**Kick-off: toy quadcopter with propeller guards**

Our customer is a toy brand that sells through large retail chains and reopens our price every year. It wants a beginner's quadcopter with propeller guards, to be flown by children in living rooms and, on calm dry days, in gardens. It will hit walls daily, and returns eat the margin. This is a cheap product, so material and assembly time count for a great deal. Plan for 200,000 kits a year.

What we need:

- The aircraft itself, packed for the box: within 360 x 360 mm and 60 mm high, and 109 g with its battery.
- Ready for short grass: 50 mm of air under the belly. In that state it survives a flat drop of 0.2 m, and its thrust is at least 1.3 times its weight.
- Supply of 3.7 V nominal; 18.5 W in lively flight, for 0.1 hour.
- It may meet a wall while leaning 25 degrees without a blade touching. A guard takes 5 N from the wall.
- If one rotor is blocked, all four stop within half a second.
- A child takes the battery out by hand with less than 10 N and without pulling on wires. It is charged outside the aircraft from a USB type A port, 5 V and 0.5 A.
- A parent changes propellers and guards with one small tool from the kit.
- The top of the body is glossy and shows no screws. The pilot can tell nose from tail from below.
- The hand-held remote is a separate project. It works at 2.4 GHz, and we need control out to 25 m.
- Toy safety to EN 71-1 and EN IEC 62115.

Processes and suppliers are open. Tell me early where a target can't be met.

---

**What the aircraft has to lift**

Heights below count from the floor with the aircraft on its belly. My mass budget is 46 g for the body mouldings, 20 for motors, 6 for their carriers, 14 for rotors, 7 for electronics, 14 for the cell, 15 for guards and 2 for screws: 124 g. Landing gear adds 9 g. I size flight for 139 g, to allow for wiring and paint. Hover then needs 0.139 x 9.81 / 4 = 0.34 N a rotor. For the structure I take 0.52 N a rotor at full speed. That is small beside knocks and drops, which decide most sections.

**Large slow rotors, geared**

Small propellers straight on the motors would save the gears. But ideal hover power at a given thrust goes with one over diameter, so half the diameter doubles it, and the cell is already small. I choose 135 mm propellers on a 220 mm diagonal. Neighbouring axes are 156 mm apart, which leaves about 20 mm between discs.

Such a propeller needs an estimated 3.6 mN m at 4,800 rpm in hover, and 5.1 mN m at 5,700 rpm for about 0.5 N. An 8.5 x 20 mm brushed coreless motor gives 0.81 mN m at its rated 1.5 A and 0.99 at 1.8 A. Brushless motors would last longer, but each needs a three-phase driver, which a cheap toy can't carry. Whether the brushes last long enough to keep returns low isn't shown: it needs a life test. A 9-tooth pinion and a 55-tooth gear give 6.11 to 1. At 90 per cent efficiency the rotor has 0.81 x 6.11 x 0.9 = 4.45 mN m rated and 5.4 at the peak. Hover lies inside the rating; full throttle lies above it and is for short climbs.

**Holding a 0.3 module mesh**

Teeth this fine need a true centre distance of 9.6 mm. Bearings in the painted shells would tie it to large, thin mouldings. Instead one small carrier holds both the motor and the rotor's bushes, so a single moulding sets the distance. It is moulded in PA6-GF30, which is stiff and keeps its fit beside a warm motor. Three screws make each drive a unit that is assembled and changed whole.

The 2 mm steel shaft runs in two oil-filled bronze bushes with centres 20 mm apart. The journal has 0.04 mm of clearance; over the 22.5 mm between the bushes' outer ends this tilts a blade tip by 0.12 mm. In flight the acetal gear's hub bears up on the lower bush: 0.52 N on about 7 mm² is 0.07 MPa. At rest a collar on the shaft sits on the upper bush.

An acetal sleeve on the shaft carries the propeller on two flats. These take the torque and one screw only clamps, so either hand of rotation can use the same screw.

Each motor loses 1.24² x 0.5 = 0.8 W in hover. Air enters through a 10 mm hole round the sleeve, passes the can, and leaves by slots low in the pod. The glossy top needs no other opening.

**A guard that is a bumper, not a cage**

Full rings at this radius would be 169 mm across, wider than the 156 mm between axes, and heavier. I use an open bow, 83 mm in radius, on three spokes.

At blade height it would also fend off fingers. But a wall's push would then act some 27 mm above the spokes' roots instead of 6.5 mm, with four times the bending. I put the bow at 24 mm, below the blades. Its outside lies 17 mm beyond the blade tips, so a wall meets it first up to a lean of about 33 degrees, with 2 mm allowed for the blades' rise in flight. A level push of 5 N gives the middle spoke's root 5 x 6.5 / 10 mm³, about 3 MPa in bending. At a 25 degree lean, 2.1 N of it bends the spoke downward: 2.1 x 52 / 10 mm³, about 11 MPa. PP bends where a harder plastic would crack. Each guard is gripped in the shells' seam at three places and held by one screw.

**Grass clearance without a tall box**

Fixed legs would break the packed height. I make two loose skids, each with two legs. They put the belly 61 mm up, and the legs bow outward 39 mm so that they spring. Each foot is a tenon in a socket of the lower shell, which takes the landing moment; the screw only keeps it in. Flat pads under screws alone would weigh less, but would put that moment on threads in thin plastic.

**A battery that nobody pulls by its wires**

A loose pouch behind a hatch is cheaper, but a child unplugs it by the leads. Here the 550 mAh cell is taped in a drawer whose end is the door. The drawer carries the plug and pushes it home. Finger and thumb pinch two grips, which frees a latch. The roof leaves the pouch 1.1 mm to swell. The cell lies low in the middle, mostly under the flight board.

**Shells and their processes**

At 200,000 a year all plastic parts are injection moulded; the shafts are cold headed and ground. The shells are ABS, which takes gloss paint. Walls are 0.8 mm, and 0.9 in the upper fuselage to lead the melt to the arms. All screws that join the shells come from below. Their columns rise above the seam, so the bosses behind the glossy skin stay short and slim and mark it less. Draft is 1 degree on most faces and 0.6 on seats.

**Wires, plugs and current**

Each hollow arm carries a motor pair and a light pair, wedged in slotted ribs clear of the screws. At full throttle the motors take 4 x 1.8 = 7.2 A and the rest 0.1 A, under the ratings of the 8 A fuse and the 9 A battery plug. The fuse's margin when warm is still to be worked out. Motor and light plugs differ in pitch. The switch has three poles, so its plug can't enter a light's socket. The firmware limits each motor to 1.8 A and stops all four when one is blocked. Lights shine down, green in front and red behind. The aerial is about 30 mm, close to a quarter wave at 2.4 GHz.

**Building and servicing it**

Lenses, lights and switch go into the lower shell, then the four drives, the bay's roof, the board and its plugs. The upper shell closes over them with seven screws from below. Guards, propellers and the loaded drawer follow from outside, so all three come off without opening the body. Bought parts are motors with pinions, bushes, cell, switch, connectors, lights, aerial wire, screws, screwdriver and charging lead.

**Check against the brief**

- Packed size: met with the skids off, 325 x 325 x 49 mm.
- 109 g packed: missed, about 130 g with wiring and paint. The guards and the skid sockets are where I spend it. The excess of 130 - 109 = 21 g is more than all four guards weigh, so trimming won't cure it: can you accept 130 g, plus what the finger cages below add?
- Grass clearance: met, 61 mm.
- 0.2 m drop: to be tested. It brings the legs close to yield. A knock that bends a leg inward may damage a tail socket first, since the drawer's way cuts the bracing there. I must work out its 1.1 mm walls for that knock, and thicken them where they fall short.
- Thrust of 1.3 times weight: to be tested. The estimate is 2.0 N / 1.36 N = 1.47, and it rests on motor samples and moulded blades.
- 18.5 W for 0.1 hour: to be tested; 0.55 Ah / 5 A = 0.11 hour.
- Wall at 25 degrees: met at first touch, about 33. To be tested under a full push, which bends the bow down and inward.
- 5 N on a guard: to be tested, with low stress expected in the middle spoke. A nose-first hit lands 45 degrees to the side of it, where the 3 mm bow isn't worked out yet. Pushed from below at its weakest place, the guard would yield at an estimated 4.5 N, so a hard crash can bend it: the cage needs a thicker bar there.
- Blocked rotor: to be tested. The 5 milliohm current shunt gives only 9 mV at 1.8 A, and 32 mV at a blocked motor's 6.4 A; the controller's resolution must be checked against both.
- Battery by hand: to be tested; I estimate 5 N for the latch, and the plug's own grip comes on top. No wire is pulled.
- Charging from USB type A: met, with the drawer out, by a bought lead rated 5 V and 0.5 A.
- One tool: met, a small cross-head screwdriver.
- Gloss without screws: met on the body; the propellers show one each.
- Nose from tail: to be tested outdoors.
- 25 m range: to be tested.
- EN 71-1 and EN IEC 62115: missed on fingers and blades; the rest is to be tested. The low bow doesn't keep a finger from the blades, and this is my largest doubt. Before release each guard must become a cage, narrower than the 156 mm between axes, that keeps a child's fingers out. Packed height, weight, thrust, flight time, the drop and the wall's push must be worked out again with it. The model doesn't have these cages yet: it still has the open bows.
- Cheap product: not costed. Parts and assembly time, with 33 screws in each aircraft, must be priced before tooling.

Blades left under steady load would sag about 3 mm in the long run, by estimate. I choose PP for its toughness, but the sag stays open: the packing must keep weight off the blades, and thrust must be worked out with sagged ones.

design.py (build123d, millimetres) builds the pieces and their assembly, and ends with product, the parts list, where each made piece names the folder of its shop programs. Its other words: bodies: what moves as one, the first standing still; joins: how the copies of a body hold; joints: a tree, each at 0 in the pose drawn; after: joints that move first; holds_by: the pair that keeps a setting, or hand, or load; stops: copies that meet at the end of a range; couples: gears, screws, belts and cables; cables: drawn only; order: each copy with the way it comes from, and how far; show: about six seconds of the product at work; comes_out: pulls right out; beside: lies by the product; limbs: a latch, tab or flap that bends as part of its piece; yearly: how many are made in a year; spec: the ratings, loads, sizes and flows of such a product; drives: what moves each axis; balances: it walks, flies, swims or balances. Part 1 of 2:

FILE: design.py
"""Toy quadcopter with propeller guards, as its kit is unpacked. Nose toward +y, belly on the floor."""

import functools
import math

from build123d import *


# ---- Layout
ARM = 110  # centre to rotor axis
ARM_ANGLES = (135, 45, -45, -135)  # front left, front right, rear right, rear left
SPINS = (-1, 1, -1, 1)  # seen from above; 1 is anticlockwise
BLADE_ANGLES = (154, 77, 43, 40)
SEAM = 19  # height of the joint between the shells
WALL, HULL_WALL = 0.8, 0.9  # the second is the upper fuselage's, which leads the melt to the arms
RIB = 0.9
DRAFT, SEAT_DRAFT, RIM_DRAFT = 1, 0.6, 3

# ---- Skin
# along the arm, half width, height above the seam, depth below it
ARM_ROWS = [(22, 15.4, 10.6, 8), (27, 15, 10.2, 7.8), (36, 14.1, 9.3, 7.3), (50, 12.4, 8, 6.6), (64, 10.6, 7.5, 6.4), (76, 10.2, 8.3, 6.8), (86, 11.2, 11.8, 9.9), (94, 13.6, 15, 13.9), (101, 15.8, 16.4, 15.7), (106, 16.7, 16.6, 16), (ARM, 17, 16.6, 16)]
POD_R = ARM_ROWS[-1][1]
HULL_HALF, NOSE, TAIL = 31, 59, -59
HULL_PLAN = [(0, -57.5), (14, -57), (23, -53), (27.5, -44), (30, -25), (HULL_HALF, 0), (30.5, 28), (28, 45), (22.5, 54), (13, 58), (0, NOSE)]
HULL_HIGH, HULL_DEEP = 17, 13.5
HULL_FULL, ARM_FULL = 0.7, {1: 0.62, -1: 0.68}  # the arms' by side of the seam; 0.55 is an ellipse, 1 nearly square
ROOT_BLEND = 5
SPINE = 16.5  # half width of the raised back and of the belly at the tail
# y, half width, height above the seam, height of the crown, depth of its two flutes
BACK_ROWS = [(-62, SPINE, 9.5, 6, 1.1), (-54, SPINE, 13, 6, 1.2), (-42, 17, 16.6, 6, 1.3), (-22, 17.5, 19, 5.4, 1.3), (0, 17.5, 19.6, 5.2, 1.1), (20, 16.5, 18.8, 4.8, 0.5), (36, 15, 16.2, 4.2, 0), (52, 12, 8, 3.5, 0)]
CROWN_POLES = [(0.85, 0.25, 3), (0.45, 0.05, -3.5), (0.2, 0, 0), (0, 0, 0)]  # in half widths across, crown heights down and flute depths up
TAIL_LEAN, EDGE_ROUND = 10, 2
BELLY_FRONT, BELLY_RAKE = 20, 15

# ---- Screws for plastics: pilots are 0.8 of the thread, which forms its own way and so locks itself
PILOT, CLEAR, BOSS_D = 1.1, 1.8, 3.2  # for 1.4 screws
BIG_PILOT, BIG_CLEAR, BIG_BOSS_D = 1.35, 2, 3.6  # for 1.7 screws
COLUMN_D, COLUMN_BORE, COLUMN_FLOOR = 4.8, 3.1, 1.2
UPPER_BOSS_D, THIN_RIB = 2.8, 0.6  # slim behind the glossy skin, so that it does not sink
BOSS_GRIP = 4.5  # the parallel part of their pilots
SHELL_SCREW, GUARD_SCREW, PROP_SCREW, SWITCH_SCREW, SKID_SCREW = 5, 8, 5, 5, 6
ARM_SCREW, POD_SCREW = 51, 13.2  # along the arm, beyond the rotor axis
ARM_COLUMN = 21  # the columns rise above the seam, which keeps the upper bosses short
HULL_SCREWS = [(0, 47, 24.5), (-20, -46, 22.5), (20, -46, 22.5)]  # nose and tail: x, y, top of the column

# ---- Rotor drive, heights from the floor
MODULE, PINION_TEETH, GEAR_TEETH, SHIFT = 0.3, 9, 55, 0.35
PINION_BACKLASH, GEAR_BACKLASH = 0.02, 0.05
CENTRES = MODULE * (PINION_TEETH + GEAR_TEETH) / 2
MOTOR_D, MOTOR_LONG, MOTOR_SHAFT, MOTOR_STUB, MOTOR_Z = 8.5, 20, 1, 5, 10.8  # 8520 coreless motor
PINION_WIDE = 3.4
PINION_Z = MOTOR_Z - MOTOR_STUB
GEAR_Z, GEAR_WIDE, GEAR_WEB, GEAR_RIM, GEAR_HUB = 6, 2.5, 0.9, 13.7, 4.2
GEAR_HOLES, GEAR_HOLE_D, GEAR_HOLE_R = 6, 2.8, 4.5
BUSH_D, BUSH_BORE, BUSH_LONG, BUSH_PROUD = 4, 2, 2.5, 0.3  # plain sintered bush 2 x 4
BUSH_Z = (9.5, 29.5)
END_PLAY = 0.2  # at each bush
SEAT_PLAY, CRUSH_RIBS, CRUSH_D = 0.1, 6, 1  # bushes and motor stand clear of their seats and crush the ribs in them
MOTOR_PRESS, BUSH_PRESS = 0.1, 0.06  # the motor's socket is split and springs; the closed tube round a bush bears less
SHAFT_Z, SHAFT_LONG, SHAFT_D, JOURNAL_D, GEAR_SEAT_D, COLLAR_D, COLLAR_HIGH, KNURL_BITE = 5.2, 34, 2, 1.96, 1.8, 3.2, 0.6, 0.05
SHOULDER_Z = BUSH_Z[0] - END_PLAY
COLLAR_Z = BUSH_Z[1] + BUSH_LONG + END_PLAY
SLEEVE_Z, SLEEVE_TOP, SLEEVE_D, SLEEVE_FLATS, FLATS_Z = COLLAR_Z + COLLAR_HIGH, 46, 5, 3.8, 40
DECK_Z, DECK, RING_R, RING_HIGH, TUBE_D, SOCKET_WALL, SOCKET_TOP = 13, 1.2, 14.6, 1.4, 5.8, 0.85, 20
SPOKE_WIDE, SPOKE_DEEP, SPOKE_END, LUG_D = 1, 3.4, 10.2, 4.8
MOTOR_SEAT, SOCKET_WINDOW = 2.8, 4.5  # the parallel part of its socket, where it is glued, and the gaps that let air to the can
CARRIER_SCREWS = [(0, 12), (0, -12), (-19.5, 0)]  # from the rotor axis
SHAFT_HOLE = 10  # wide round the sleeve: the motor's air comes in here

# ---- Propeller
PROP_D, HUB_D, HUB_Z, HUB_TOP, HUB_FLOOR, HUB_RECESS = 135, 7.6, 40.2, 49, 1.2, 4.2
LEADING = 4.5  # the straight edge, ahead of the blade's axis
BLADE_ROOT, BLADE_WIDEST, BLADE_TIP, TIP_ROUND = (4, -5.5), (21, -16.5), -5.8, 4.8  # the trailing edge
# At 5700 rpm this pitch takes about 5.1 mN m and lifts 0.45 to 0.5 N; in hover, 3.6 mN m at 4800 rpm.
# radius, rear end of the section, height of its front end, pitch angle, thickness
BLADE_ROWS = [(0, -13, 48, 12, 1.6), (12, -17, 48.5, 19, 1.2), (24, -18.5, 48.6, 20, 1), (45, -14.5, 48.2, 17.5, 0.85), (70, -8.5, 47.8, 12, 0.8)]
BLADE_FRONT, BLADE_EDGE, NOSE_ROUND, CAMBER = 6, 0.65, 0.25, 0.06

# ---- Guard
GUARD_R, GUARD_ANGLE, GUARD_BAR, GUARD_CORNER = 83, 54, 3, 3
GUARD_LOW, GUARD_HIGH, GUARD_RISE = 17.5, 24, (34, 76)  # heights of the bars, and the radii between which they climb: a bumper for walls, below the blades
SIDE_SPOKE, MIDDLE_SPOKE = (2.2, 8), (2.3, 6.8)  # width and depth at the root
MIDDLE_BAR, SPOKE_TAPER = 2.5, 1.4  # the middle spoke's round end, and the power by which all three thin toward the bow
COLLAR_WALL, COLLAR_HALF, COLLAR_ANGLE = 2.6, 4.2, 60
EYE_AT, EYE_D, EYE_BORE, EYE_HIGH, EYE_TAB = 26, 12, 8.2, 7, 3
TONGUE_WIDE, TONGUE_THICK = 6.4, 2.4
TOE_Y, TOE_NOTCH = 11.7, (52.5, 5.8)  # the inner edge of the toe under each side spoke; the angle and width of its notch in the pod

# ---- Skid, as it hangs: x along the runner, y down from the pads, z outward
SKID_DROP, SKID_BOW, SKID_BEND = 76, 39, (8, 69)
# y, inner x, outer x, thickness square to the leg, which follows the moment of a landing
LEG_ROWS = [(0, 31, 48, 4.4), (2.5, 31.5, 48, 4.4), (5, 32.5, 48, 4.4), (8, 34.4, 48, 4.4), (11, 36.5, 48, 4.3), (19, 40, 47.8, 4.2), (28, 41, 47.5, 3.9), (38, 40.5, 47, 3.4), (48, 39.5, 46.3, 2.7), (58, 38.2, 45.4, 2.2), (66, 37, 44.6, 2.1), (73, 36.5, 44, 2.1)]
RUNNER_WIDE, RUNNER_THICK, RUNNER_ARCH, PAD_LONG, PAD_THICK = 6, 1.7, 2.5, 18, 2.3
PEG_AT, PEG_D, PEG_LONG, FOOT_SCREW, FOOT_THICK, FOOT_HOLE_Z = 33.3, 3, 6, 39, 2, -0.4
FOOT_POCKETS = [(34.9, 2.4, 3.4, 0.6), (FOOT_SCREW, 3.5, 16, 1.3), (44.2, 3.4, 4, 0.6)]  # x, width, length, height of the floor
# Each foot is a tenon in a socket of the fuselage, whose walls take the moment of a landing; the screw only keeps it in
SKID_X, SKID_SEAT, SEAT_WALL, SEAT_ROOF, FOOT_PLAY = 20, 14.6, 1.1, 1.1, 0.05
STAY_Y, STAY_TOP = 37.2, 17.6  # the rib from each socket to its arm's screw column
FOOT_AT, FOOT_LONG, FOOT_WIDE = (LEG_ROWS[0][1] + LEG_ROWS[0][2]) / 2, LEG_ROWS[0][2] - LEG_ROWS[0][1], LEG_ROWS[0][3]

# ---- Lights and vents
LENS_AT, LENS_LONG, LENS_WIDE, LENS_WALL, LENS_Z, LENS_SEAT, LENS_FLANGE = 63, 13, 6.8, 0.9, 11, 15, 0.9
LED_SEAT, LED_D = 17, 3
KEEPER_OFF, KEEPER_GAP = 2.6, 0.4  # the rib over each motor: off its axis, and above its end
GILLS, GILL_PITCH, GILL_AT = 3, 2.8, (82.5, 4.2)
VENTS, VENT_PITCH, VENT_AT, VENT_LONG, VENT_WIDE = 11, 5, (7.5, -12.5), 9, 2.6
POD_WINDOW, POD_BAR = (2.5, 9.8), 1.8
LOUVRES, LOUVRE_PITCH, LOUVRE_STEP, LOUVRE_LONG, LOUVRE_WIDE, LOUVRE_AT = 3, 4, 1.2, 6, 1.8, (95, 7.4)  # closed slots in both bilges of a pod, under the motor
WIRE_Y, FORK_AT, FORK_SLOT, FORK_Z = 6, 77, 1.1, 15  # wedge-shaped slots that grip the leads, at the screw column and here
NIB_ROWS, NIB_HIGH = (4, 6), 1.4  # the rows of the arm at which ribs locate the upper shell

# ---- Cell, bay and door, which is the end of a drawer
CELL_WIDE, CELL_LONG, CELL_HIGH, CELL_Y, CELL_PLAY = 25, 43, 9, -5.5, 0.3
CELL_FRONT, CELL_REAR = CELL_Y + CELL_LONG / 2, CELL_Y - CELL_LONG / 2
DOOR_PLAY, DOOR_OPEN, DOOR_TOP, DOOR_RETURN = 0.2, 78, SEAM - 0.3, 7
TRAY_Z, TRAY_FLOOR, TRAY_WALL, TALL_WALL, TRAY_SIDE, TRAY_TOP, TRAY_LEDGE = WALL + 0.1, 1, 1.2, 1.5, 4.4, 11.8, 3.5
CELL_Z = TRAY_Z + TRAY_FLOOR
DOOR_HALF, TRAY_FRONT = CELL_WIDE / 2 + CELL_PLAY + TRAY_WALL, CELL_FRONT + CELL_PLAY + TRAY_WALL
POST_LONG, POST_THICK = 5, 1.4  # a post on each side of the drawer runs under the roof
CELL_SWELL = 1.1  # free over the whole pouch, for its tolerance and for a tenth of growth
ROOF_Z, BOX_SKIRT, GUIDE_Z = CELL_Z + CELL_HIGH + CELL_SWELL, 3, 2.4
JAMB_Y, JAMB_TOP = -54.3, 12
LATCH_WIDE, LATCH_SLIT, LATCH_ROOT, LATCH_Z, LATCH_BARB, LATCH_LEAD, LATCH_BEND = 2, 1.8, -36.5, 7, 1.15, 2.8, 4.8  # about 5 N free it
GRIP_LIP, GRIP_THICK, GRIP_TOP = 2.4, 1.5, 9

# ---- Electrics
BOARD, BOARD_FRONT, BOARD_THICK, BOARD_Z, BOARD_CORNER, BOARD_HOLES = 40, 25.5, 0.8, 15, 2.5, 35
MOTOR_SOCKET, LIGHT_SOCKET = (16.2, 9.5), (10.5, 17)  # in the front right quarter; the others are mirrored
SWITCH_SOCKET = (6.2, 5)
PH = (2, 5.9, 4.5, 6, -0.55, 0.75, 2)  # JST PH: pitch, length, width, height, body off the pins, hole, poles
PICO = (1.25, 4.25, 3.2, 4.2, 0.45, 0.5, 2)  # Molex PicoBlade
SWITCH_PICO = (PICO[0], PICO[1] + PICO[0], *PICO[2:-1], 3)  # Molex PicoBlade with a third pole, so that the switch's plug fits no light's socket
PLUG_PROUD = 2
SUPPLY_PADS, SUPPLY_HOLE, AERIAL_PAD, AERIAL_HOLE = [(1, 23.2), (5.6, 23.2)], 1.15, (6.3, -18), 0.6
AERIAL_LONG, AERIAL_RISE = 31, 7  # a quarter wave at 2.4 GHz
SWITCH_Y, SWITCH_Z = 31, 12.6  # high enough to leave a full wall under the pilots of its screws
SWITCH_HOLES, SWITCH_EAR_D, SWITCH_TRAVEL, SWITCH_KNOB, SWITCH_STEM, SWITCH_PLATE, SWITCH_HIGH, SWITCH_LUG = 15, 2.2, 3, 3, 9, 0.5, 5.5, 3  # SS-12F15G9
CELL_SOCKET = (7.4, 8, 4.2)  # a 9 A battery socket of the BT2.0 kind, as a keyed block: width, length, height
CELL_SOCKET_Y, CELL_PLUG_PROUD, PLUG_PLAY = -32, 7, 0.05
PLUG_COLLAR = (8.6, 2.5, -41.3)  # width, length, y
BOX_REAR = CELL_SOCKET_Y - CELL_SOCKET[1] / 2 - 0.1 - RIB

# ---- What lies beside the aircraft: x, y, turn
SKID_PLACES, SKID_TILT, SKID_LIFT = [(230, 82, -7), (349, 67, -7)], -32.8, 9.7
SPARE_PLACES = [(451, 69, 83), (493, 55, 89)]
CHARGER_PLACE, DRIVER_PLACE, SPARE_SCREWS = (419, -42, -6), (396, -108, 41), (447, -97, 20)


def tan(degrees):
    return math.tan(math.radians(degrees))


def polar(radius, degrees):
    return radius * math.cos(math.radians(degrees)), radius * math.sin(math.radians(degrees))


def bow(half, high, full):
    """Poles of the curve from the rim of a section to its crown."""
    return [(half, 0), (half - full * abs(high) * tan(RIM_DRAFT), full * high), (full * half, high), (0, high)]


def arch(plane, half, high, full):
    """A section that stands on the seam."""
    with BuildSketch(plane) as section:
        with BuildLine():
            Bezier(*bow(half, high, full))
            mirror(about=Plane.YZ)
            Line((-half, 0), (half, 0))
        make_face()
    return section.sketch.face()


def fluted(plane, half, high, side, flute):
    """A section of the back: straight sides of that height, and a crown with a flute on each side of its ridge."""
    top, crown = half - side * tan(RIM_DRAFT), high - side
    poles = [(top, side), (top - crown / 2 * tan(RIM_DRAFT), side + crown / 2), *[(share * top, high - sag * crown + lift * flute) for share, sag, lift in CROWN_POLES]]
    with BuildSketch(plane) as section:
        with BuildLine():
            Bezier(*poles)
            Line((half, 0), poles[0])
            mirror(about=Plane.YZ)
            Line((-half, 0), (half, 0))
        make_face()
    return section.sketch.face()


def inset(rows, wall):
    """The rows of the room that lies one wall inside a body."""
    near = [(rows[max(k - 1, 0)], rows[min(k + 1, len(rows) - 1)]) for k in range(len(rows))]
    return [(row[0], *(row[i] - wall * math.hypot(1, (b[i] - a[i]) / (b[0] - a[0])) for i in range(1, len(row)))) for row, (a, b) in zip(rows, near)]


def arm_body(side, wall):
    """Half an arm along +x with its round pod: side 1 above the seam, -1 below."""
    rows = [(x, half, high if side > 0 else -deep) for x, half, high, deep in inset(ARM_ROWS, wall)]
    with BuildPart() as arm:
        loft([arch(Plane((x, 0, SEAM), (0, 1, 0), (1, 0, 0)), half, high, ARM_FULL[side]) for x, half, high in rows])
        with BuildSketch(Plane((ARM, 0, SEAM), (0, -1, 0), (-1, 0, 0))):
            with BuildLine():
                flank = Bezier(*bow(*rows[-1][1:], ARM_FULL[side]))
                Polyline(flank @ 1, (0, 0), flank @ 0)
            make_face()
        revolve(axis=Axis((ARM, 0, 0), (0, 0, 1)), revolution_arc=180)
    return arm.part


def hull_body(side, wall):
    """Half the fuselage: its plan, drawn in level by level from the seam."""
    flank = Edge.make_bezier(*bow(HULL_HALF - wall, HULL_HIGH - wall if side > 0 else wall - HULL_DEEP, HULL_FULL))
    plan = HULL_PLAN + [(-x, y) for x, y in HULL_PLAN[-2:0:-1]]
    with BuildPart() as hull:
        for level in range(9):
            half, rise, _ = flank.position_at(level / 10)
            across, along = half / HULL_HALF, half / (HULL_HALF - wall) * (NOSE - wall) / NOSE
            with BuildSketch(Plane.XY.offset(SEAM + rise)):
                with BuildLine():
                    Spline(*[(x * across, y * along) for x, y in plan], periodic=True)
                make_face()
        loft()
    return hull.part


def back_body(wall):
    """The raised back, which grows out of the nose and ends square at the tail."""
    with BuildPart() as back:
        loft([fluted(Plane((0, y, SEAM), (1, 0, 0), (0, -1, 0)), half, high, high - crown - wall / 2, row[-1]) for (y, half, high, crown, _), row in zip(inset(BACK_ROWS, wall), BACK_ROWS)])
        split(bisect_by=Plane((0, TAIL + wall, SEAM), (1, 0, 0), (0, 1, -tan(TAIL_LEAN))))
        fillet(back.faces().sort_by(Axis.Y)[0].edges().sort_by(Axis.Z)[1:], EDGE_ROUND - wall)
    return back.part


def belly_body(wall):
    """The battery bay, on whose flat floor the aircraft stands. Its end is raked, so that fingers reach the door's grips."""
    with BuildPart() as belly:
        with BuildSketch(Plane((0, BELLY_FRONT - wall, SEAM), (1, 0, 0), (0, 0, -1))):
            Rectangle(2 * (SPINE - wall), BELLY_FRONT - TAIL + 2, align=(Align.CENTER, Align.MIN))
        extrude(amount=SEAM - wall, taper=DRAFT)
        split(bisect_by=Plane((0, TAIL, SEAM), (1, 0, 0), (0, 1, tan(BELLY_RAKE))).offset(wall))
        sill = belly.edges().group_by(Axis.Z)[0].sort_by(Axis.Y)[0]
        fillet([edge for edge in belly.edges() if edge.center().Z < SEAM - 1 and edge != sill], EDGE_ROUND - wall)
    return belly.part


@functools.cache
def skin(side, wall=0, hull_wall=0):
    """One half of the whole airframe as a solid; with the walls of arms and fuselage, the room inside it."""
    arm = arm_body(side, wall)
    with BuildPart() as body:
        add(hull_body(side, hull_wall))
        with PolarLocations(0, 4, 45):
            add(arm)
        roots = [e for e in body.edges() if math.hypot((e @ 0.5).X, (e @ 0.5).Y) < NOSE and abs((e @ 0.5).X) > SPINE and abs((e @ 0.5).Z - SEAM) > 2 and abs((e @ 0).Z - SEAM) * abs((e @ 1).Z - SEAM) < 0.01]
        fillet(roots, ROOT_BLEND + wall)
        add(back_body(hull_wall) if side > 0 else belly_body(hull_wall))
    return body.part


def peg(d, free, root, draft=DRAFT):
    """A drafted round boss or core pin on the z axis, d across at its free end."""
    wide = d + 2 * abs(root - free) * tan(draft)
    return Solid.make_cone(wide / 2, d / 2, abs(root - free), Plane((0, 0, root), z_dir=(0, 0, free - root)))


def rod(d, z0, z1):
    return Solid.make_cylinder(d / 2, z1 - z0, Plane.XY.offset(z0))


def brick(xs, ys, zs):
    (x0, x1), (y0, y1), (z0, z1) = sorted(xs), sorted(ys), sorted(zs)
    return Solid.make_box(x1 - x0, y1 - y0, z1 - z0, Plane((x0, y0, z0)))


def rib(long, wide, free, root, oval=False, draft=DRAFT):
    """A drafted rib or blade of steel about the z axis, long by wide at its free end."""
    grow = 2 * abs(root - free) * tan(draft)
    with BuildPart() as blade:
        with BuildSketch(Plane((0, 0, root), (1, 0, 0), (0, 0, free - root))):
            (SlotOverall if oval else Rectangle)(long + grow, wide + grow)
        extrude(amount=abs(root - free), taper=draft)
    return blade.part


def on_arms(*spots):
    """Places on all four arms, each given as along and across."""
    return Locations(*[Rot(0, 0, angle) * Pos(*spot) for angle in ARM_ANGLES for spot in spots])


def quarters(x, y):
    return [(-x, y), (x, y), (x, -y), (-x, -y)]


def nib_places():
    """The inside of the rim where a rib stands against it, with y pointing outward."""
    arms = [Rot(0, 0, angle) * Pos(ARM_ROWS[k][0], way * inset(ARM_ROWS, WALL)[k][1]) * Rot(0, 0, 90 - 90 * way + way * math.degrees(math.atan2(ARM_ROWS[k + 1][1] - ARM_ROWS[k - 1][1], ARM_ROWS[k + 1][0] - ARM_ROWS[k - 1][0]))) for angle in ARM_ANGLES for k in NIB_ROWS for way in (1, -1)]
    return Locations(*arms, *[Rot(0, 0, turn) * Pos(0, reach - WALL) for turn, reach in ((90, HULL_HALF), (-90, HULL_HALF), (0, NOSE))])


CARRIER_SPOTS = [(ARM + x, y) for x, y in CARRIER_SCREWS]
SWITCH_SPOTS = [(way * SWITCH_HOLES / 2, SWITCH_Y) for way in (-1, 1)]
BOARD_SPOTS = quarters(BOARD_HOLES / 2, BOARD_HOLES / 2)
BOARD_BOSS_Z = BOARD_Z - 1
TONGUE_Z = SEAM - TONGUE_THICK
JAMB_X = DOOR_HALF + DOOR_PLAY
COLUMN_XY = polar(ARM_SCREW, 45)[0]
COLUMNS = [*[(*polar(ARM_SCREW, angle), ARM_COLUMN) for angle in ARM_ANGLES], *HULL_SCREWS]


# ---------------------------------------------------------------- Shells
@functools.cache
def lower_notches():
    """What is cut down from the seam right through the wall: the ways in for the drawer, and for the guards' tongues and toes."""
    with BuildPart() as notches:
        with on_arms((ARM + POD_R, 0)):
            add(rib(4, TONGUE_WIDE + 0.3, TONGUE_Z, SEAM))
        with on_arms((ARM, 0)), PolarLocations(POD_R, 2, -TOE_NOTCH[0], 2 * TOE_NOTCH[0], endpoint=True):
            add(rib(4, TOE_NOTCH[1], TONGUE_Z, SEAM))
        with Locations((0, (TAIL - 3 + TRAY_FRONT) / 2)):
            add(rib(2 * JAMB_X, TRAY_FRONT - TAIL + 3, WALL, SEAM, draft=SEAT_DRAFT))
    return notches.part


def wire_forks():
    """Ribs across an arm, whose slots hold the leads below the seam and clear of the screws"""
    with BuildPart() as forks:
        with Locations((FORK_AT, WIRE_Y + 1.6), (FORK_AT, -WIRE_Y - 1.6)):
            add(rib(THIN_RIB + 0.1, 8, SEAM + 1, 9, draft=SEAT_DRAFT))
        with Locations((ARM_SCREW, 0)):
            add(rib(THIN_RIB + 0.1, 30, SEAM + 1, 9, draft=SEAT_DRAFT))
        with Locations(*[(x, way * WIRE_Y) for x in (ARM_SCREW, FORK_AT) for way in (1, -1)]):
            add(rib(3, FORK_SLOT, FORK_Z, SEAM + 1, draft=4), mode=Mode.SUBTRACT)
    return forks.part


@functools.cache
def lower_room():
    """The inside of the lower shell, round its bosses and ribs"""
    with BuildPart() as room:
        add(skin(-1, WALL, WALL))
        with BuildPart(mode=Mode.SUBTRACT):
            with Locations(*[(x, y) for x, y, _ in COLUMNS]):
                add(peg(COLUMN_D, SEAM, 5))
            with on_arms((0, 0)):
                add(wire_forks())
            with on_arms((ARM + POD_SCREW + 3, 0)):
                add(rib(COLUMN_D + 6, COLUMN_D, TONGUE_Z, 2, oval=True))
            with on_arms(*CARRIER_SPOTS):
                add(peg(BOSS_D, DECK_Z, 2))
            with on_arms((LENS_AT, 0)):
                add(rib(LENS_LONG + 2.2, LENS_WIDE + 2.2, LENS_SEAT, 9, oval=True))
            with nib_places():
                add(rib(RIB, 5, SEAM + 1, 8, draft=SEAT_DRAFT))
            with Locations(*BOARD_SPOTS):
                add(peg(BOSS_D, BOARD_BOSS_Z, 4))
            with Locations(*SWITCH_SPOTS):
                add(peg(BIG_BOSS_D, SWITCH_Z, 4))
            with Locations(*quarters(SKID_X, FOOT_AT)):  # the skids' sockets
                add(Rot(0, 0, 90) * rib(FOOT_LONG + 2 * SEAT_WALL, FOOT_WIDE + 2 * SEAT_WALL, SKID_SEAT + SEAT_ROOF, 4, oval=True, draft=SEAT_DRAFT))
            with Locations((0, FOOT_SCREW), (0, -FOOT_SCREW)):  # the bulkheads between them, of which the drawer's way leaves two buttresses at the tail
                add(rib(2 * SKID_X, RIB, SKID_SEAT + SEAT_ROOF, 0, draft=SEAT_DRAFT))
            with Locations(*quarters((SKID_X + COLUMN_XY - 1) / 2, STAY_Y)):
                add(rib(COLUMN_XY - 1 - SKID_X, RIB, STAY_TOP, 4, draft=SEAT_DRAFT))
            with Locations(*quarters(SKID_X + FOOT_HOLE_Z, FOOT_SCREW)):
                add(peg(BIG_BOSS_D, SKID_SEAT + SKID_SCREW - FOOT_THICK, SKID_SEAT))
            add(brick((-SPINE, SPINE), (TAIL, BELLY_FRONT), (0, GUIDE_Z)))  # the drawer's way leaves of this its two guides and its stop
            with Locations((JAMB_X + 1, JAMB_Y - 3)):  # the jamb that the latch catches on
                add(rib(5, 6, JAMB_TOP, 0, draft=SEAT_DRAFT))
        with on_arms(*CARRIER_SPOTS):
            add(rod(PILOT, DECK_Z + DECK - SHELL_SCREW - 0.6, DECK_Z + 1))
        with Locations(*BOARD_SPOTS):
            add(rod(PILOT, BOARD_Z + BOARD_THICK - SHELL_SCREW - 0.6, BOARD_Z))
        with Locations(*SWITCH_SPOTS):
            add(rod(BIG_PILOT, SWITCH_Z + SWITCH_PLATE - SWITCH_SCREW - 0.6, SWITCH_Z + 1))
        add(lower_notches())
    return room.part


@functools.cache
def lower_openings():
    """Screw wells, windows and vents that open from below"""
    with BuildPart() as openings:
        for x, y, top in [*COLUMNS, *[(*polar(ARM + POD_SCREW, angle), TONGUE_Z) for angle in ARM_ANGLES]]:
            with Locations((x, y)):
                add(peg(COLUMN_BORE, top - COLUMN_FLOOR, 2))
                add(rod(CLEAR, top - 2, top + 0.5))
        with on_arms((LENS_AT, 0)):
            add(rib(LENS_LONG + 0.2, LENS_WIDE + 0.2, LENS_SEAT + 0.5, 9, oval=True))
        for way in (1, -1):
            with on_arms(*[(GILL_AT[0] + (k - 1) * GILL_PITCH, way * GILL_AT[1]) for k in range(GILLS)]):
                add(Rot(0, 0, way * 70) * rib(4, 1.2, 15.5, 6, oval=True))
        with Locations((0, VENT_AT[1])), GridLocations(2 * VENT_AT[0], VENT_PITCH, 2, VENTS):
            add(rib(VENT_LONG, VENT_WIDE, 2.5, -1, oval=True))
        with Locations((0, SWITCH_Y)):
            add(rib(SWITCH_KNOB + SWITCH_TRAVEL + 1.2, SWITCH_KNOB + 1, 9, 4))
        with Locations(*quarters(SKID_X, FOOT_AT)):
            add(Rot(0, 0, 90) * rib(FOOT_LONG + 0.2, FOOT_WIDE + FOOT_PLAY, SKID_SEAT, 4, oval=True, draft=SEAT_DRAFT))
        with Locations(*quarters(SKID_X, PEG_AT)):
            add(rod(PEG_D + 0.2, SKID_SEAT - 1, SKID_SEAT + SEAT_ROOF + 0.5))
        with Locations(*quarters(SKID_X + FOOT_HOLE_Z, FOOT_SCREW)):
            add(rod(BIG_PILOT, SKID_SEAT - 1, SKID_SEAT + SKID_SCREW - FOOT_THICK + 0.2))
        with on_arms(*[(LOUVRE_AT[0] + (k - 1) * LOUVRE_PITCH, way * (LOUVRE_AT[1] + (k - 1) * LOUVRE_STEP)) for k in range(LOUVRES) for way in (1, -1)]):
            add(Rot(0, 0, 90) * rib(LOUVRE_LONG, LOUVRE_WIDE, 13, 2, oval=True))
        with BuildSketch(Plane.XY.offset(2)):  # spoked windows under the gears
            with on_arms((ARM, 0)):
                Circle(POD_WINDOW[1])
                Circle(POD_WINDOW[0], mode=Mode.SUBTRACT)
                Rectangle(2 * POD_R, POD_BAR, mode=Mode.SUBTRACT)
                Rectangle(POD_BAR, 2 * POD_R, mode=Mode.SUBTRACT)
        extrude(amount=5)
    return openings.part


def lower_nibs():
    """What stands above the seam: the tops of the columns, and the tips of the ribs inside the upper shell's rim"""
    with BuildPart() as nibs:
        for x, y, top in COLUMNS:
            with Locations((x, y)):
                add(peg(COLUMN_D - 2 * (top - SEAM) * tan(SEAT_DRAFT), top, SEAM, SEAT_DRAFT))
        with nib_places(), Locations((0, -1.35)):
            add(Solid.make_wedge(RIB, NIB_HIGH, 2.3, 0.02, 0.5, RIB - 0.02, 2.25, Plane((-RIB / 2, 1.15, SEAM), (1, 0, 0), (0, -1, 0))))
    return nibs.part


def make_lower_shell():
    with BuildPart() as shell:
        add(skin(-1))
        add(lower_room(), mode=Mode.SUBTRACT)
        add(lower_nibs())
        add(lower_openings(), mode=Mode.SUBTRACT)
    return shell.part


@functools.cache
def upper_room():
    """The inside of the upper shell, round its bosses, which are cored right up to the skin, and its ribs"""
    bosses = [*COLUMNS, *[(*polar(ARM + POD_SCREW, angle), SEAM) for angle in ARM_ANGLES]]
    with BuildPart() as room:
        add(skin(1, WALL, HULL_WALL))
        with BuildPart(mode=Mode.SUBTRACT):
            with on_arms((ARM + POD_SCREW + 3, 0)):
                add(rib(4.4, THIN_RIB, SEAM, 34, draft=SEAT_DRAFT))
            for x, y, foot in bosses:
                with Locations((x, y)):
                    add(peg(UPPER_BOSS_D, foot, 40, SEAT_DRAFT))
                    add(rod(PILOT, foot, foot + BOSS_GRIP), mode=Mode.SUBTRACT)
                    add(peg(PILOT - 2 * (40 - foot - BOSS_GRIP) * tan(SEAT_DRAFT), 40, foot + BOSS_GRIP, SEAT_DRAFT), mode=Mode.SUBTRACT)
            with on_arms((ARM - CENTRES + KEEPER_OFF, 0)):  # keeps the motor in mesh after a landing on its back
                add(rib(THIN_RIB, 3, MOTOR_Z + MOTOR_LONG + KEEPER_GAP, 37, draft=SEAT_DRAFT))
    return room.part


def upper_openings():
    with BuildPart() as openings:
        with on_arms((ARM, 0)):
            add(peg(SHAFT_HOLE, 33, 38))
    return openings.part


def make_upper_shell():
    with BuildPart() as shell:
        add(skin(1))
        add(upper_room(), mode=Mode.SUBTRACT)
        add(upper_openings(), mode=Mode.SUBTRACT)
    return shell.part


def make_battery_box():
    """The roof of the bay, with a cradle for the cell's socket and collars that carry the board"""
    wide, long, _ = CELL_SOCKET
    with BuildPart() as box:
        with BuildSketch(Plane.XY.offset(ROOF_Z)):
            with Locations((0, BOX_REAR)):
                Rectangle(2 * (JAMB_X + RIB), TRAY_FRONT - BOX_REAR, align=(Align.CENTER, Align.MIN))
            for x, y in BOARD_SPOTS:
                with Locations((x * 0.85, y * 0.85)):
                    SlotCenterToCenter(0.3 * math.hypot(x, y), 4, rotation=math.degrees(math.atan2(y, x)))
            with Locations((0, -3)):
                RectangleRounded(CELL_WIDE - 1.5, 35, 4, mode=Mode.SUBTRACT)
        extrude(amount=RIB)
        with Locations(*[(way * (JAMB_X + RIB / 2), (BOX_REAR + TRAY_FRONT) / 2) for way in (-1, 1)]):  # skirts, which stiffen the roof and guide the drawer's posts
            add(rib(RIB - 0.1, TRAY_FRONT - BOX_REAR - 4, ROOF_Z - BOX_SKIRT, ROOF_Z, draft=SEAT_DRAFT))
        with Locations(*BOARD_SPOTS):
            add(rod(BOSS_D + 2.2, ROOF_Z, BOARD_Z))
            add(rod(BOSS_D + 0.4, ROOF_Z, BOARD_BOSS_Z), mode=Mode.SUBTRACT)
            add(rod(CLEAR, ROOF_Z, BOARD_Z), mode=Mode.SUBTRACT)
        with BuildSketch(Plane((0, CELL_SOCKET_Y, ROOF_Z + RIB))):  # the cradle: its ends take the push and pull of the plug
            Rectangle(wide + 0.2 + 2 * RIB, long + 0.2 + 2 * RIB)
            Rectangle(wide + 0.2, long + 0.2, mode=Mode.SUBTRACT)
            Rectangle(wide - 0.9, 2 * long, mode=Mode.SUBTRACT)
        extrude(amount=2.8)
    return box.part


def tray_wall(xs, ys, top):
    """A drafted wall of the drawer, by the rectangle that it stands on."""
    narrows = 2 * (top - TRAY_Z) * tan(SEAT_DRAFT)
    return Pos(sum(xs) / 2, sum(ys) / 2) * rib(abs(xs[1] - xs[0]) - narrows, abs(ys[1] - ys[0]) - narrows, top, TRAY_Z, draft=SEAT_DRAFT)


def make_battery_door():
    """The door is the end of a drawer, which carries the cell under the middle of the aircraft and pushes its plug home.

    The cell is stuck to the floor's ledges with double-sided tape, and nothing of the drawer reaches over it.
    Finger and thumb pinch its two grips, which frees the latch, and draw it out; the cell is charged in it
    """
    inner, latch, rear = DOOR_HALF - TRAY_WALL, DOOR_HALF - LATCH_WIDE, CELL_REAR - CELL_PLAY
    edge, channel, plug_z = latch - LATCH_SLIT, CELL_SOCKET[0] / 2 - 0.6, ROOF_Z + RIB + 0.6 + PLUG_PLAY
    catch, (_, collar_long, collar_y) = JAMB_Y + 0.25, PLUG_COLLAR
    with BuildPart() as door:
        add(tray_wall((-DOOR_HALF, DOOR_HALF), (TAIL, TRAY_FRONT), CELL_Z))
        with BuildSketch(Plane.XY.offset(TRAY_Z)):  # windows in the floor, and the slit beside the latch
            with Locations((0, CELL_Y)):
                RectangleRounded(2 * (DOOR_HALF - TRAY_LEDGE), CELL_LONG - TRAY_LEDGE - 1, 2)
            with Locations((-DOOR_HALF + TRAY_LEDGE - 1, TAIL + DOOR_RETURN)):
                RectangleRounded(DOOR_HALF - TRAY_LEDGE - channel - 1, rear - TAIL - DOOR_RETURN - 3, 1.5, align=Align.MIN)
            Polygon((edge, TAIL - 1), (latch, TAIL - 1), (latch, LATCH_ROOT), (channel + 2, LATCH_ROOT), (channel + 2, TAIL + DOOR_RETURN), (edge, TAIL + DOOR_RETURN), align=None)
        extrude(amount=TRAY_FLOOR, mode=Mode.SUBTRACT)
        add(tray_wall((-DOOR_HALF, DOOR_HALF), (TRAY_FRONT - TRAY_WALL, TRAY_FRONT), TRAY_SIDE))
        add(tray_wall((-DOOR_HALF, edge), (TAIL, TAIL + TALL_WALL), DOOR_TOP))  # the door itself
        add(tray_wall((-DOOR_HALF, TALL_WALL - DOOR_HALF), (TAIL, TAIL + DOOR_RETURN), DOOR_TOP))
        for way in (-1, 1):
            add(tray_wall((way * inner, way * DOOR_HALF), (TAIL, TRAY_FRONT), TRAY_SIDE))
            add(tray_wall((way * channel, way * DOOR_HALF), (rear - TRAY_WALL, rear), TRAY_SIDE))
            add(tray_wall((way * (DOOR_HALF - POST_THICK), way * DOOR_HALF), (CELL_Y - POST_LONG / 2, CELL_Y + POST_LONG / 2), TRAY_TOP))
            add(tray_wall((way * channel, way * (channel + TALL_WALL)), (TAIL, rear), TRAY_SIDE))  # a channel for the cell's leads, and the plug's seat
            add(tray_wall((way * channel, way * (channel + TALL_WALL)), (collar_y - 4, BOX_REAR - 0.3), plug_z + 3))
            add(tray_wall((way * inner, way * (DOOR_HALF + GRIP_LIP)), (TAIL, TAIL + GRIP_THICK), GRIP_TOP))
        with Locations((0, collar_y)):
            add(rib(2 * channel + 4, collar_long + 0.1, plug_z, SEAM), mode=Mode.SUBTRACT)
        add(tray_wall((latch, DOOR_HALF), (TAIL, LATCH_ROOT + GRIP_THICK), TRAY_TOP))  # the latch, whose slit stops it from being overbent
        add(tray_wall((latch, DOOR_HALF), (TAIL, TAIL + 3), DOOR_TOP))
        add(tray_wall((inner, DOOR_HALF), (LATCH_ROOT, rear), TRAY_TOP))
        add(tray_wall((channel, DOOR_HALF), (LATCH_ROOT, LATCH_ROOT + GRIP_THICK), TRAY_TOP))
        with BuildSketch(Plane.XY.offset(LATCH_Z)):  # its barb: square behind, with a lead-in ahead
            Polygon((inner, catch), (DOOR_HALF + LATCH_BARB, catch), (DOOR_HALF + LATCH_BARB, catch + 0.5), (DOOR_HALF - 0.2, catch + 0.5 + LATCH_LEAD), (inner, catch + 0.5 + LATCH_LEAD), align=None)
        extrude(amount=TRAY_TOP - LATCH_Z)
    return door.part


def make_lens():
    """A clear boat that hangs in its window by a flange, with a socket for the LED"""
    with BuildPart() as lens:
        add(rib(LENS_LONG - 0.2, LENS_WIDE - 0.2, LENS_Z, LENS_SEAT, oval=True))
        fillet(lens.edges().group_by(Axis.Z)[0], 2)
        with BuildSketch(Plane.XY.offset(LENS_SEAT)):
            SlotOverall(LENS_LONG + 2 * LENS_FLANGE, LENS_WIDE + 2 * LENS_FLANGE)
        extrude(amount=LENS_WALL)
        with BuildPart(mode=Mode.SUBTRACT) as well:
            add(rib(LENS_LONG - 0.2 - 2 * LENS_WALL, LENS_WIDE - 0.2 - 2 * LENS_WALL, LENS_Z + LENS_WALL, LENS_SEAT + LENS_WALL, oval=True))
            fillet(well.edges().group_by(Axis.Z)[0], 1)
        add(peg(LED_D + 2.2, LED_SEAT, LENS_Z + 0.7))
        add(peg(LED_D + 0.06, LENS_Z + LENS_WALL, LED_SEAT, SEAT_DRAFT), mode=Mode.SUBTRACT)
    return lens.part


# ---------------------------------------------------------------- Rotor drive
def ribbed_seat(d, press, z0, z1, mouth=None):
    """The room for a round part that is pressed in between crush ribs, which are parallel all along. The wall behind them is drafted from z1 to its mouth."""
    with BuildPart() as seat:
        add(rod(d + SEAT_PLAY, z0, z1))
        if mouth:
            add(peg(d + SEAT_PLAY, z1, mouth, SEAT_DRAFT))
        with PolarLocations((d - press + CRUSH_D) / 2, CRUSH_RIBS, 30):
            add(rod(CRUSH_D, z0, mouth or z1), mode=Mode.SUBTRACT)
    return seat.part


def make_motor_carrier():
    """A spoked ring round the bearing tube, with the motor's socket toward -x"""
    foot, top = BUSH_Z[0] + BUSH_PROUD, BUSH_Z[1] + BUSH_LONG - BUSH_PROUD
    socket, tab = MOTOR_D + 2 * SOCKET_WALL, CARRIER_SCREWS[2][0]
    motor_seat = ribbed_seat(MOTOR_D, MOTOR_PRESS, MOTOR_Z, MOTOR_Z + MOTOR_SEAT, SOCKET_TOP)
    bush_seats = [ribbed_seat(BUSH_D, BUSH_PRESS, foot, BUSH_Z[0] + BUSH_LONG), ribbed_seat(BUSH_D, BUSH_PRESS, BUSH_Z[1], top)]
    with BuildPart() as carrier:
        with BuildSketch(Plane.XY.offset(DECK_Z)):
            Circle(RING_R)
            Circle(RING_R - RIB, mode=Mode.SUBTRACT)
            with Locations((POD_SCREW + 3, 0)):  # a saddle round the pod's screw column
                SlotOverall(COLUMN_D + 6.5 + 2 * RIB, COLUMN_D + 0.5 + 2 * RIB)
                SlotOverall(COLUMN_D + 6.5, COLUMN_D + 0.5, mode=Mode.SUBTRACT)
            Circle(RING_R, mode=Mode.INTERSECT)
        extrude(amount=RING_HIGH)
        with BuildSketch(Plane.XY.offset(DECK_Z)):
            with Locations(*CARRIER_SCREWS):
                Circle(LUG_D / 2)
            with Locations(((tab - CENTRES) / 2, 0)):
                Rectangle(-tab - CENTRES, LUG_D)
        extrude(amount=DECK)
        for turn in (0, 90, -90):  # spokes, deeper at the tube, which bear a hand's push on the propeller
            with BuildSketch(Plane.XZ.rotated((0, 0, turn))):
                Polygon((0, DECK_Z), (SPOKE_END, DECK_Z), (SPOKE_END, DECK_Z + RING_HIGH), (TUBE_D / 2, DECK_Z + SPOKE_DEEP), (0, DECK_Z + SPOKE_DEEP), align=None)
            extrude(amount=SPOKE_WIDE / 2, both=True)
        add(peg(TUBE_D - 0.3, top, DECK_Z, SEAT_DRAFT))
        add(peg(TUBE_D - 0.1, foot, DECK_Z, SEAT_DRAFT))
        with Locations((-CENTRES / 2, 0)):
            add(rib(CENTRES - 3, RIB, SOCKET_TOP - 1, DECK_Z, draft=SEAT_DRAFT))
        with Locations((-CENTRES, 0)):
            add(peg(socket, SOCKET_TOP, DECK_Z, SEAT_DRAFT))
            add(peg(socket, foot, DECK_Z, SEAT_DRAFT))
            add(motor_seat, mode=Mode.SUBTRACT)
            add(rod(4.4, foot, MOTOR_Z), mode=Mode.SUBTRACT)
            add(peg(MOTOR_D - MOTOR_PRESS - 0.1, SOCKET_TOP - 0.6, SOCKET_TOP, 20), mode=Mode.SUBTRACT)
            add(rib(SOCKET_WINDOW, 2 * socket, DECK_Z + RING_HIGH + 0.3, SOCKET_TOP), mode=Mode.SUBTRACT)
        add(peg(2.8, BUSH_Z[0], top, SEAT_DRAFT), mode=Mode.SUBTRACT)
        add(bush_seats, mode=Mode.SUBTRACT)
        add(peg(BUSH_D - BUSH_PRESS - 0.04, foot + 0.3, foot, 25), mode=Mode.SUBTRACT)
        add(peg(BUSH_D - BUSH_PRESS - 0.04, top - 0.3, top, 25), mode=Mode.SUBTRACT)
        with Locations(*CARRIER_SCREWS):
            add(rod(CLEAR, DECK_Z, DECK_Z + DECK), mode=Mode.SUBTRACT)
    return carrier.part


def toothed(teeth, shift, backlash):
    """The outline of an involute spur gear of 20 degrees, with a tooth on +x."""
    pitch = MODULE * teeth / 2
    base, tip, root = pitch * math.cos(math.radians(20)), pitch + MODULE * (1 + shift), pitch - MODULE * (1.25 - shift)
    involute = lambda r: math.sqrt((r / base) ** 2 - 1) - math.acos(base / r)
    thick = MODULE * (math.pi / 2 + 2 * shift * tan(20)) - backlash
    start = max(base, root)
    flank = [(r, math.degrees(thick / 2 / pitch + involute(pitch) - involute(r))) for r in (start + (tip - start) * (k / 4) ** 1.5 for k in range(5))]
    foot = flank[0][1]
    with BuildLine() as tooth:
        for way in (-1, 1):
            Spline(*[polar(r, way * a) for r, a in flank])
            if root < base:
                Line(polar(root, way * foot), polar(base, way * foot))
        CenterArc((0, 0), tip, -flank[-1][1], 2 * flank[-1][1])
        CenterArc((0, 0), root, foot, 360 / teeth - 2 * foot)
    return Face(Wire([edge.rotate(Axis.Z, 360 * k / teeth) for k in range(teeth) for edge in tooth.edges()]))


def make_pinion():
    """The motor is sold with it pressed on, flush with the end of the shaft"""
    with BuildPart() as pinion:
        extrude(toothed(PINION_TEETH, SHIFT, PINION_BACKLASH), amount=PINION_WIDE)
        Hole(MOTOR_SHAFT / 2)
    return pinion.part


def make_spur_gear():
    recess = (GEAR_WIDE - GEAR_WEB) / 2
    with BuildPart() as gear:
        extrude(toothed(GEAR_TEETH, -SHIFT, GEAR_BACKLASH), amount=GEAR_WIDE)
        add(peg(GEAR_RIM, recess, 0, 5), mode=Mode.SUBTRACT)
        add(peg(GEAR_RIM, GEAR_WIDE - recess, GEAR_WIDE, 5), mode=Mode.SUBTRACT)
        add(peg(GEAR_HUB, SHAFT_Z - GEAR_Z, recess))
        add(peg(GEAR_HUB, SHOULDER_Z - GEAR_Z, recess))
        with PolarLocations(GEAR_HOLE_R, GEAR_HOLES):
            Hole(GEAR_HOLE_D / 2)
        with Locations((0, 0, SHOULDER_Z - GEAR_Z)):
            CounterSinkHole((GEAR_SEAT_D - KNURL_BITE) / 2, JOURNAL_D / 2 + 0.05, counter_sink_angle=60)
    return gear.part


def shaft_profile(journal):
    """Radius and height round the rotor shaft, from its lower end."""
    shoulder, collar, lead = SHOULDER_Z - SHAFT_Z, COLLAR_Z - SHAFT_Z, 0.2
    return [(0, 0), (GEAR_SEAT_D / 2 - lead, 0), (GEAR_SEAT_D / 2, 2 * lead), (GEAR_SEAT_D / 2, shoulder), (journal / 2, shoulder + lead), (journal / 2, collar), (COLLAR_D / 2, collar), (COLLAR_D / 2, collar + COLLAR_HIGH), (SHAFT_D / 2, collar + COLLAR_HIGH), (SHAFT_D / 2, SHAFT_LONG - 2 * lead), (SHAFT_D / 2 - lead, SHAFT_LONG), (0, SHAFT_LONG)]


def make_rotor_shaft():
    """Both ends are knurled, for the gear and the sleeve, and are drawn smooth"""
    with BuildPart() as shaft:
        with BuildSketch(Plane.XZ):
            Polygon(*shaft_profile(JOURNAL_D), align=None)
        revolve(axis=Axis.Z)
    return shaft.part


def flatted(play):
    """The top of the propeller sleeve with its two flats, grown by the play."""
    with BuildPart() as drive:
        add(peg(SLEEVE_D - 0.2 + play, SLEEVE_TOP, FLATS_Z, SEAT_DRAFT))
        add(rib(2 * SLEEVE_D, SLEEVE_FLATS + play, SLEEVE_TOP, FLATS_Z, draft=SEAT_DRAFT), mode=Mode.INTERSECT)
    return drive.part


def make_propeller_sleeve():
    with BuildPart() as sleeve:
        add(flatted(0))
        chamfer(sleeve.edges().group_by(Axis.Z)[-1], 0.3)
        add(peg(SLEEVE_D, FLATS_Z, SLEEVE_Z, SEAT_DRAFT))
        add(rod(SHAFT_D - KNURL_BITE, SLEEVE_Z, SHAFT_Z + SHAFT_LONG + 0.6), mode=Mode.SUBTRACT)
        add(peg(SHAFT_D - KNURL_BITE, SLEEVE_Z + 0.4, SLEEVE_Z, 25), mode=Mode.SUBTRACT)
        add(rod(BIG_PILOT, SLEEVE_TOP + HUB_FLOOR - PROP_SCREW - 0.8, SLEEVE_TOP), mode=Mode.SUBTRACT)
    return sleeve.part

def camber_line(row):
    """Front, middle and rear of a blade's section, as y and z."""
    _, rear, high, pitch, _ = row
    chord = BLADE_FRONT - rear
    return [(BLADE_FRONT, high), (BLADE_FRONT - 0.4 * chord, high - 0.4 * chord * tan(pitch) + CAMBER * chord), (rear, high - chord * tan(pitch))]


def blade():
    """A twisted, cambered blade along +x that lifts when it turns anticlockwise."""
    with BuildPart() as wing:
        for row in BLADE_ROWS:
            with BuildSketch(Plane.YZ.offset(row[0])):
                with BuildLine():
                    upper, lower = [ThreePointArc(*[(y, z + way * thick / 2) for (y, z), thick in zip(camber_line(row), (BLADE_EDGE, row[4], BLADE_EDGE))]) for way in (1, -1)]
                    Line(upper @ 0, lower @ 0)
                    Line(upper @ 1, lower @ 1)
                make_face()
        loft()
        with BuildSketch(Plane.XY.offset(HUB_Z - 5)) as plan:
            Polygon((0.1, -LEADING), BLADE_ROOT, BLADE_WIDEST, (PROP_D / 2, BLADE_TIP), (PROP_D / 2, LEADING), (0.1, LEADING), align=None)
            fillet(plan.vertices().group_by(Axis.X)[-1], TIP_ROUND)
            fillet(plan.vertices().sort_by(Axis.Y)[0], TIP_ROUND)
        extrude(amount=20, mode=Mode.INTERSECT)
        fillet(wing.faces().sort_by(Axis.Y)[-1].edges().sort_by(SortBy.LENGTH)[-2:], NOSE_ROUND)
    return wing.part


@functools.cache
def make_propeller_b():
    """The anticlockwise hand."""
    wing, waist = blade(), SLEEVE_TOP + 0.5
    with BuildPart() as propeller:
        add(peg(HUB_D, HUB_TOP, waist))
        add(peg(HUB_D - 0.8, HUB_Z, waist, 4))
        fillet(propeller.edges().group_by(Axis.Z)[-1], 0.8)
        with PolarLocations(0, 2):
            add(wing)
        add(flatted(0.15), mode=Mode.SUBTRACT)  # the flats carry the torque, so that none comes on the screw
        add(peg(SLEEVE_FLATS, HUB_Z + 1, HUB_Z, 40), mode=Mode.SUBTRACT)
        add(peg(HUB_RECESS, SLEEVE_TOP + HUB_FLOOR, HUB_TOP), mode=Mode.SUBTRACT)
        Hole(BIG_CLEAR / 2)
    return propeller.part


def make_propeller_a():
    """The clockwise hand."""
    with BuildPart() as propeller:
        add(mirror(make_propeller_b(), about=Plane.XZ, mode=Mode.PRIVATE))
    return propeller.part


# ---------------------------------------------------------------- Guard and skid
def ramp(run, low, high):
    """Poles of an S-curve that climbs from low to high over the run."""
    third = (run[1] - run[0]) / 3
    return [(run[0], low), (run[0] + third, low), (run[1] - third, high), (run[1], high)]


def climb(at, run):
    """How much of that S-curve's height is gained at a place on its run, and its slope there for each millimetre of height."""
    t = min(max((at - run[0]) / (run[1] - run[0]), 0), 1)
    return t * t * (3 - 2 * t), 6 * t * (1 - t) / (run[1] - run[0])


def spoke(start, root, bar):
    """A spoke along +x as far as it climbs: an upright oval at its root, which tapers to a round bar."""
    end = GUARD_RISE[1]
    with BuildPart() as blade:
        for k in range(9):
            r = start + (end - start) * k / 8
            with BuildSketch(Plane((r, 0, GUARD_LOW + (GUARD_HIGH - GUARD_LOW) * climb(r, GUARD_RISE)[0]), (0, 0, 1), (1, 0, 0))):
                Ellipse(*[(size + (bar - size) * (k / 8) ** SPOKE_TAPER) / 2 for size in root[::-1]])
        loft()
    return blade.part


def make_guard():
    """About the rotor's axis, with its middle spoke along +x."""
    inner = POD_R + 0.2
    centre = GUARD_R - GUARD_CORNER
    bend, turn = math.sqrt(centre**2 - GUARD_CORNER**2), GUARD_ANGLE - math.degrees(math.asin(GUARD_CORNER / centre))
    side, middle = spoke(inner + 1, SIDE_SPOKE, GUARD_BAR), spoke(EYE_AT + EYE_D / 2 - 1.2, MIDDLE_SPOKE, MIDDLE_BAR)
    with BuildPart() as guard:
        with BuildSketch(Plane.XZ.rotated((0, 0, -COLLAR_ANGLE))):  # the collar, which hugs the pod
            low, high = GUARD_LOW - COLLAR_HALF, GUARD_LOW + COLLAR_HALF
            Polygon((inner + 0.2, low), (inner + COLLAR_WALL - 0.7, low), (inner + COLLAR_WALL, GUARD_LOW), (inner + COLLAR_WALL - 0.7, high), (inner + 0.2, high), (inner, GUARD_LOW), align=None)
        revolve(axis=Axis.Z, revolution_arc=2 * COLLAR_ANGLE)
        with PolarLocations(0, 2, -GUARD_ANGLE, 2 * GUARD_ANGLE, endpoint=True):
            add(side)
        add(middle)
        with BuildLine() as rail:  # the bow, with the ends of the side spokes
            for way in (-1, 1):
                Line(*[(*polar(r, way * GUARD_ANGLE), GUARD_HIGH) for r in (GUARD_RISE[1], bend)])
                TangentArc((*polar(bend, way * GUARD_ANGLE), GUARD_HIGH), (*polar(GUARD_R, way * turn), GUARD_HIGH), tangent=(*polar(1, way * GUARD_ANGLE), 0))
            ThreePointArc(*[(*polar(GUARD_R, a), GUARD_HIGH) for a in (-turn, 0, turn)])
        for path, d in ((rail.wire(), GUARD_BAR), (Edge.make_line((GUARD_RISE[1], 0, GUARD_HIGH), (GUARD_R, 0, GUARD_HIGH)), MIDDLE_BAR)):
            with BuildSketch(Plane(path @ 0, x_dir=(0, 0, 1), z_dir=path % 0)):
                Circle(d / 2)
            sweep(path=path)
        with BuildSketch(Plane.XY.offset(GUARD_HIGH)):  # the web where the middle spoke meets the bow
            Polygon((GUARD_R - 7, 0), (GUARD_R - 0.3, -6), (GUARD_R - 0.3, 6), align=None)
        extrude(amount=0.7, both=True)
        with BuildSketch(Plane.XZ):  # the eye, drafted both ways from the parting
            bore, rim, low, high = EYE_AT + EYE_BORE / 2, EYE_AT + EYE_D / 2, GUARD_LOW - EYE_HIGH / 2, GUARD_LOW + EYE_HIGH / 2
            Polygon((bore + 0.1, low), (rim - 0.1, low), (rim, GUARD_LOW), (rim - 0.1, high), (bore + 0.1, high), (bore, GUARD_LOW), align=None)
        revolve(axis=Axis((EYE_AT, 0, 0), (0, 0, 1)))
        with BuildSketch(Plane.XY.offset(GUARD_LOW)), Locations((inner + 2.6, 0)):  # its neck
            Rectangle(3, EYE_BORE - 1.5)
        extrude(amount=EYE_HIGH / 2 - 0.2, both=True, taper=DRAFT)
        with BuildSketch(Plane.XY.offset(GUARD_LOW)), Locations((EYE_AT - EYE_BORE / 4, 0)):  # and its tab
            SlotCenterToCenter(EYE_BORE / 2, EYE_TAB)
        extrude(amount=EYE_TAB / 4, both=True)
        with BuildSketch(Plane.XY.offset(TONGUE_Z)):  # the tongue and the two toes, which the shells grip in their seam
            Polygon((TOE_Y / tan(COLLAR_ANGLE), TOE_Y), (math.sqrt((inner + 1) ** 2 - TOE_Y**2), TOE_Y), polar(inner + 1, COLLAR_ANGLE), align=None)
            mirror(about=Plane.XZ)
            with Locations((POD_SCREW, 0)):
                Rectangle(inner + 1 - POD_SCREW, TONGUE_WIDE, align=(Align.MIN, Align.CENTER))
                Circle(TONGUE_WIDE / 2)
                Circle(CLEAR / 2, mode=Mode.SUBTRACT)
        extrude(amount=TONGUE_THICK)
    return guard.part


def make_skid():
    outer, sole = LEG_ROWS[-1][2], SKID_DROP
    with BuildPart() as skid:
        for y, x0, x1, thick in LEG_ROWS:
            rise, slope = (SKID_BOW * share for share in climb(y, SKID_BEND))
            with BuildSketch(Plane(((x0 + x1) / 2, y, rise), (1, 0, 0), (0, -1, 0))):
                SlotOverall(x1 - x0, thick * math.hypot(1, slope))
        loft()
        with Locations(Location((PEG_AT, 0, 0), (90, 0, 0))):
            add(peg(PEG_D - 0.1, PEG_LONG, 0))
        for x, wide, long, floor in FOOT_POCKETS:  # the middle one takes the screw's head and lets a straight driver reach it
            with Locations((x, FOOT_THICK + long / 2)):
                add(rib(wide, long, floor, -4), mode=Mode.SUBTRACT)
        with Locations(Location((FOOT_SCREW, 0, FOOT_HOLE_Z), (-90, 0, 0))):
            add(rod(BIG_CLEAR, 0, FOOT_THICK), mode=Mode.SUBTRACT)
        with BuildPart() as pad:
            with BuildSketch(Plane.XY.offset(SKID_BOW)):
                with Locations((outer + 0.3 - PAD_LONG / 2, sole - 2.5)):
                    RectangleRounded(PAD_LONG, 5, 2)
            extrude(amount=PAD_THICK / 2, both=True)
        mirror(about=Plane.YZ)
        with BuildLine() as runner:
            ThreePointArc((-outer + 4, sole - 4.5, SKID_BOW), (0, sole - 4.5 - RUNNER_ARCH, SKID_BOW), (outer - 4, sole - 4.5, SKID_BOW))
        with BuildSketch(Plane(runner.line @ 0, x_dir=(0, 0, 1), z_dir=runner.line % 0)):
            Ellipse(RUNNER_THICK / 2, RUNNER_WIDE / 2)
        sweep()
    return skid.part


# ---------------------------------------------------------------- Electrics
def socket_places(spot, turn):
    return [Location((x, y, 0), (0, 0, turn(x, y))) for x, y in quarters(*spot)]


MOTOR_SOCKETS = socket_places(MOTOR_SOCKET, lambda x, y: 90 if x > 0 else -90)
LIGHT_SOCKETS = socket_places(LIGHT_SOCKET, lambda x, y: 180 if x > 0 else 0)  # pin 1, the anode, is the outer one on all four
SWITCH_SOCKET_PLACE = Location((*SWITCH_SOCKET, 0), (0, 0, -90))


def make_flight_board():
    with BuildPart() as board:
        with BuildSketch(), Locations((0, -BOARD / 2)):
            RectangleRounded(BOARD, BOARD / 2 + BOARD_FRONT, BOARD_CORNER, align=(Align.CENTER, Align.MIN))
        extrude(amount=BOARD_THICK)
        with Locations(*BOARD_SPOTS):
            Hole(CLEAR / 2)
        with Locations(*SUPPLY_PADS):
            Hole(SUPPLY_HOLE / 2)
        with Locations(AERIAL_PAD):
            Hole(AERIAL_HOLE / 2)
        for places, (pitch, *_, hole, poles) in ((MOTOR_SOCKETS, PH), (LIGHT_SOCKETS, PICO), ([SWITCH_SOCKET_PLACE], SWITCH_PICO)):
            with Locations(*places), GridLocations(pitch, 0, poles, 1):
                Hole(hole / 2)
    return board.part


def make_socket(kind):
    """A board socket with a keyway, standing on z = 0."""
    pitch, long, wide, high, off, hole, poles = kind
    with BuildPart() as socket:
        with Locations((0, off)):
            add(brick((-long / 2, long / 2), (-wide / 2, wide / 2), (0, high)))
            add(brick((0.5 - long / 2, long / 2 - 0.5), (0.5 - wide / 2, wide / 2 - 0.5), (1, high)), mode=Mode.SUBTRACT)
            add(brick((-0.6, 0.6), (0, wide), (2, high)), mode=Mode.SUBTRACT)
        with GridLocations(pitch, 0, poles, 1):
            add(rod(hole - 0.1, -BOARD_THICK - 0.9, 0))
    return socket.part


def make_plug(kind):
    """Its keyed plug, as it sits in the socket."""
    _, long, wide, high, off, *_ = kind
    with BuildPart() as plug, Locations((0, off)):
        add(brick((0.49 - long / 2, long / 2 - 0.49), (0.49 - wide / 2, wide / 2 - 0.49), (1, high + PLUG_PROUD)))
        add(brick((-long / 2, long / 2), (0.49 - wide / 2, wide / 2 - 0.49), (high + PLUG_PROUD - 1, high + PLUG_PROUD)))
        add(brick((-0.5, 0.5), (0, wide / 2), (2.2, high + PLUG_PROUD)))
    return plug.part


def make_aerial():
    """Insulated wire that stands in its pad and is bent toward the tail."""
    with BuildPart() as aerial:
        with BuildLine(Plane.YZ):
            FilletPolyline((0, -BOARD_THICK - 0.5), (0, AERIAL_RISE), (AERIAL_RISE - AERIAL_LONG, AERIAL_RISE), radius=3)
        with BuildSketch(Plane.XY.offset(-BOARD_THICK - 0.5)):
            Circle(AERIAL_HOLE / 2 - 0.05)
        sweep()
    return aerial.part


def make_motor_can():
    """The shaft end is on z = 0 and looks down."""
    with BuildPart() as can:
        add(rod(MOTOR_D, 0, MOTOR_LONG))
        chamfer(can.edges().filter_by(GeomType.CIRCLE), 0.3)
        add(rod(3, -0.6, 0))
        add(rod(MOTOR_SHAFT + 0.04, -1, MOTOR_LONG - 3), mode=Mode.SUBTRACT)
    return can.part
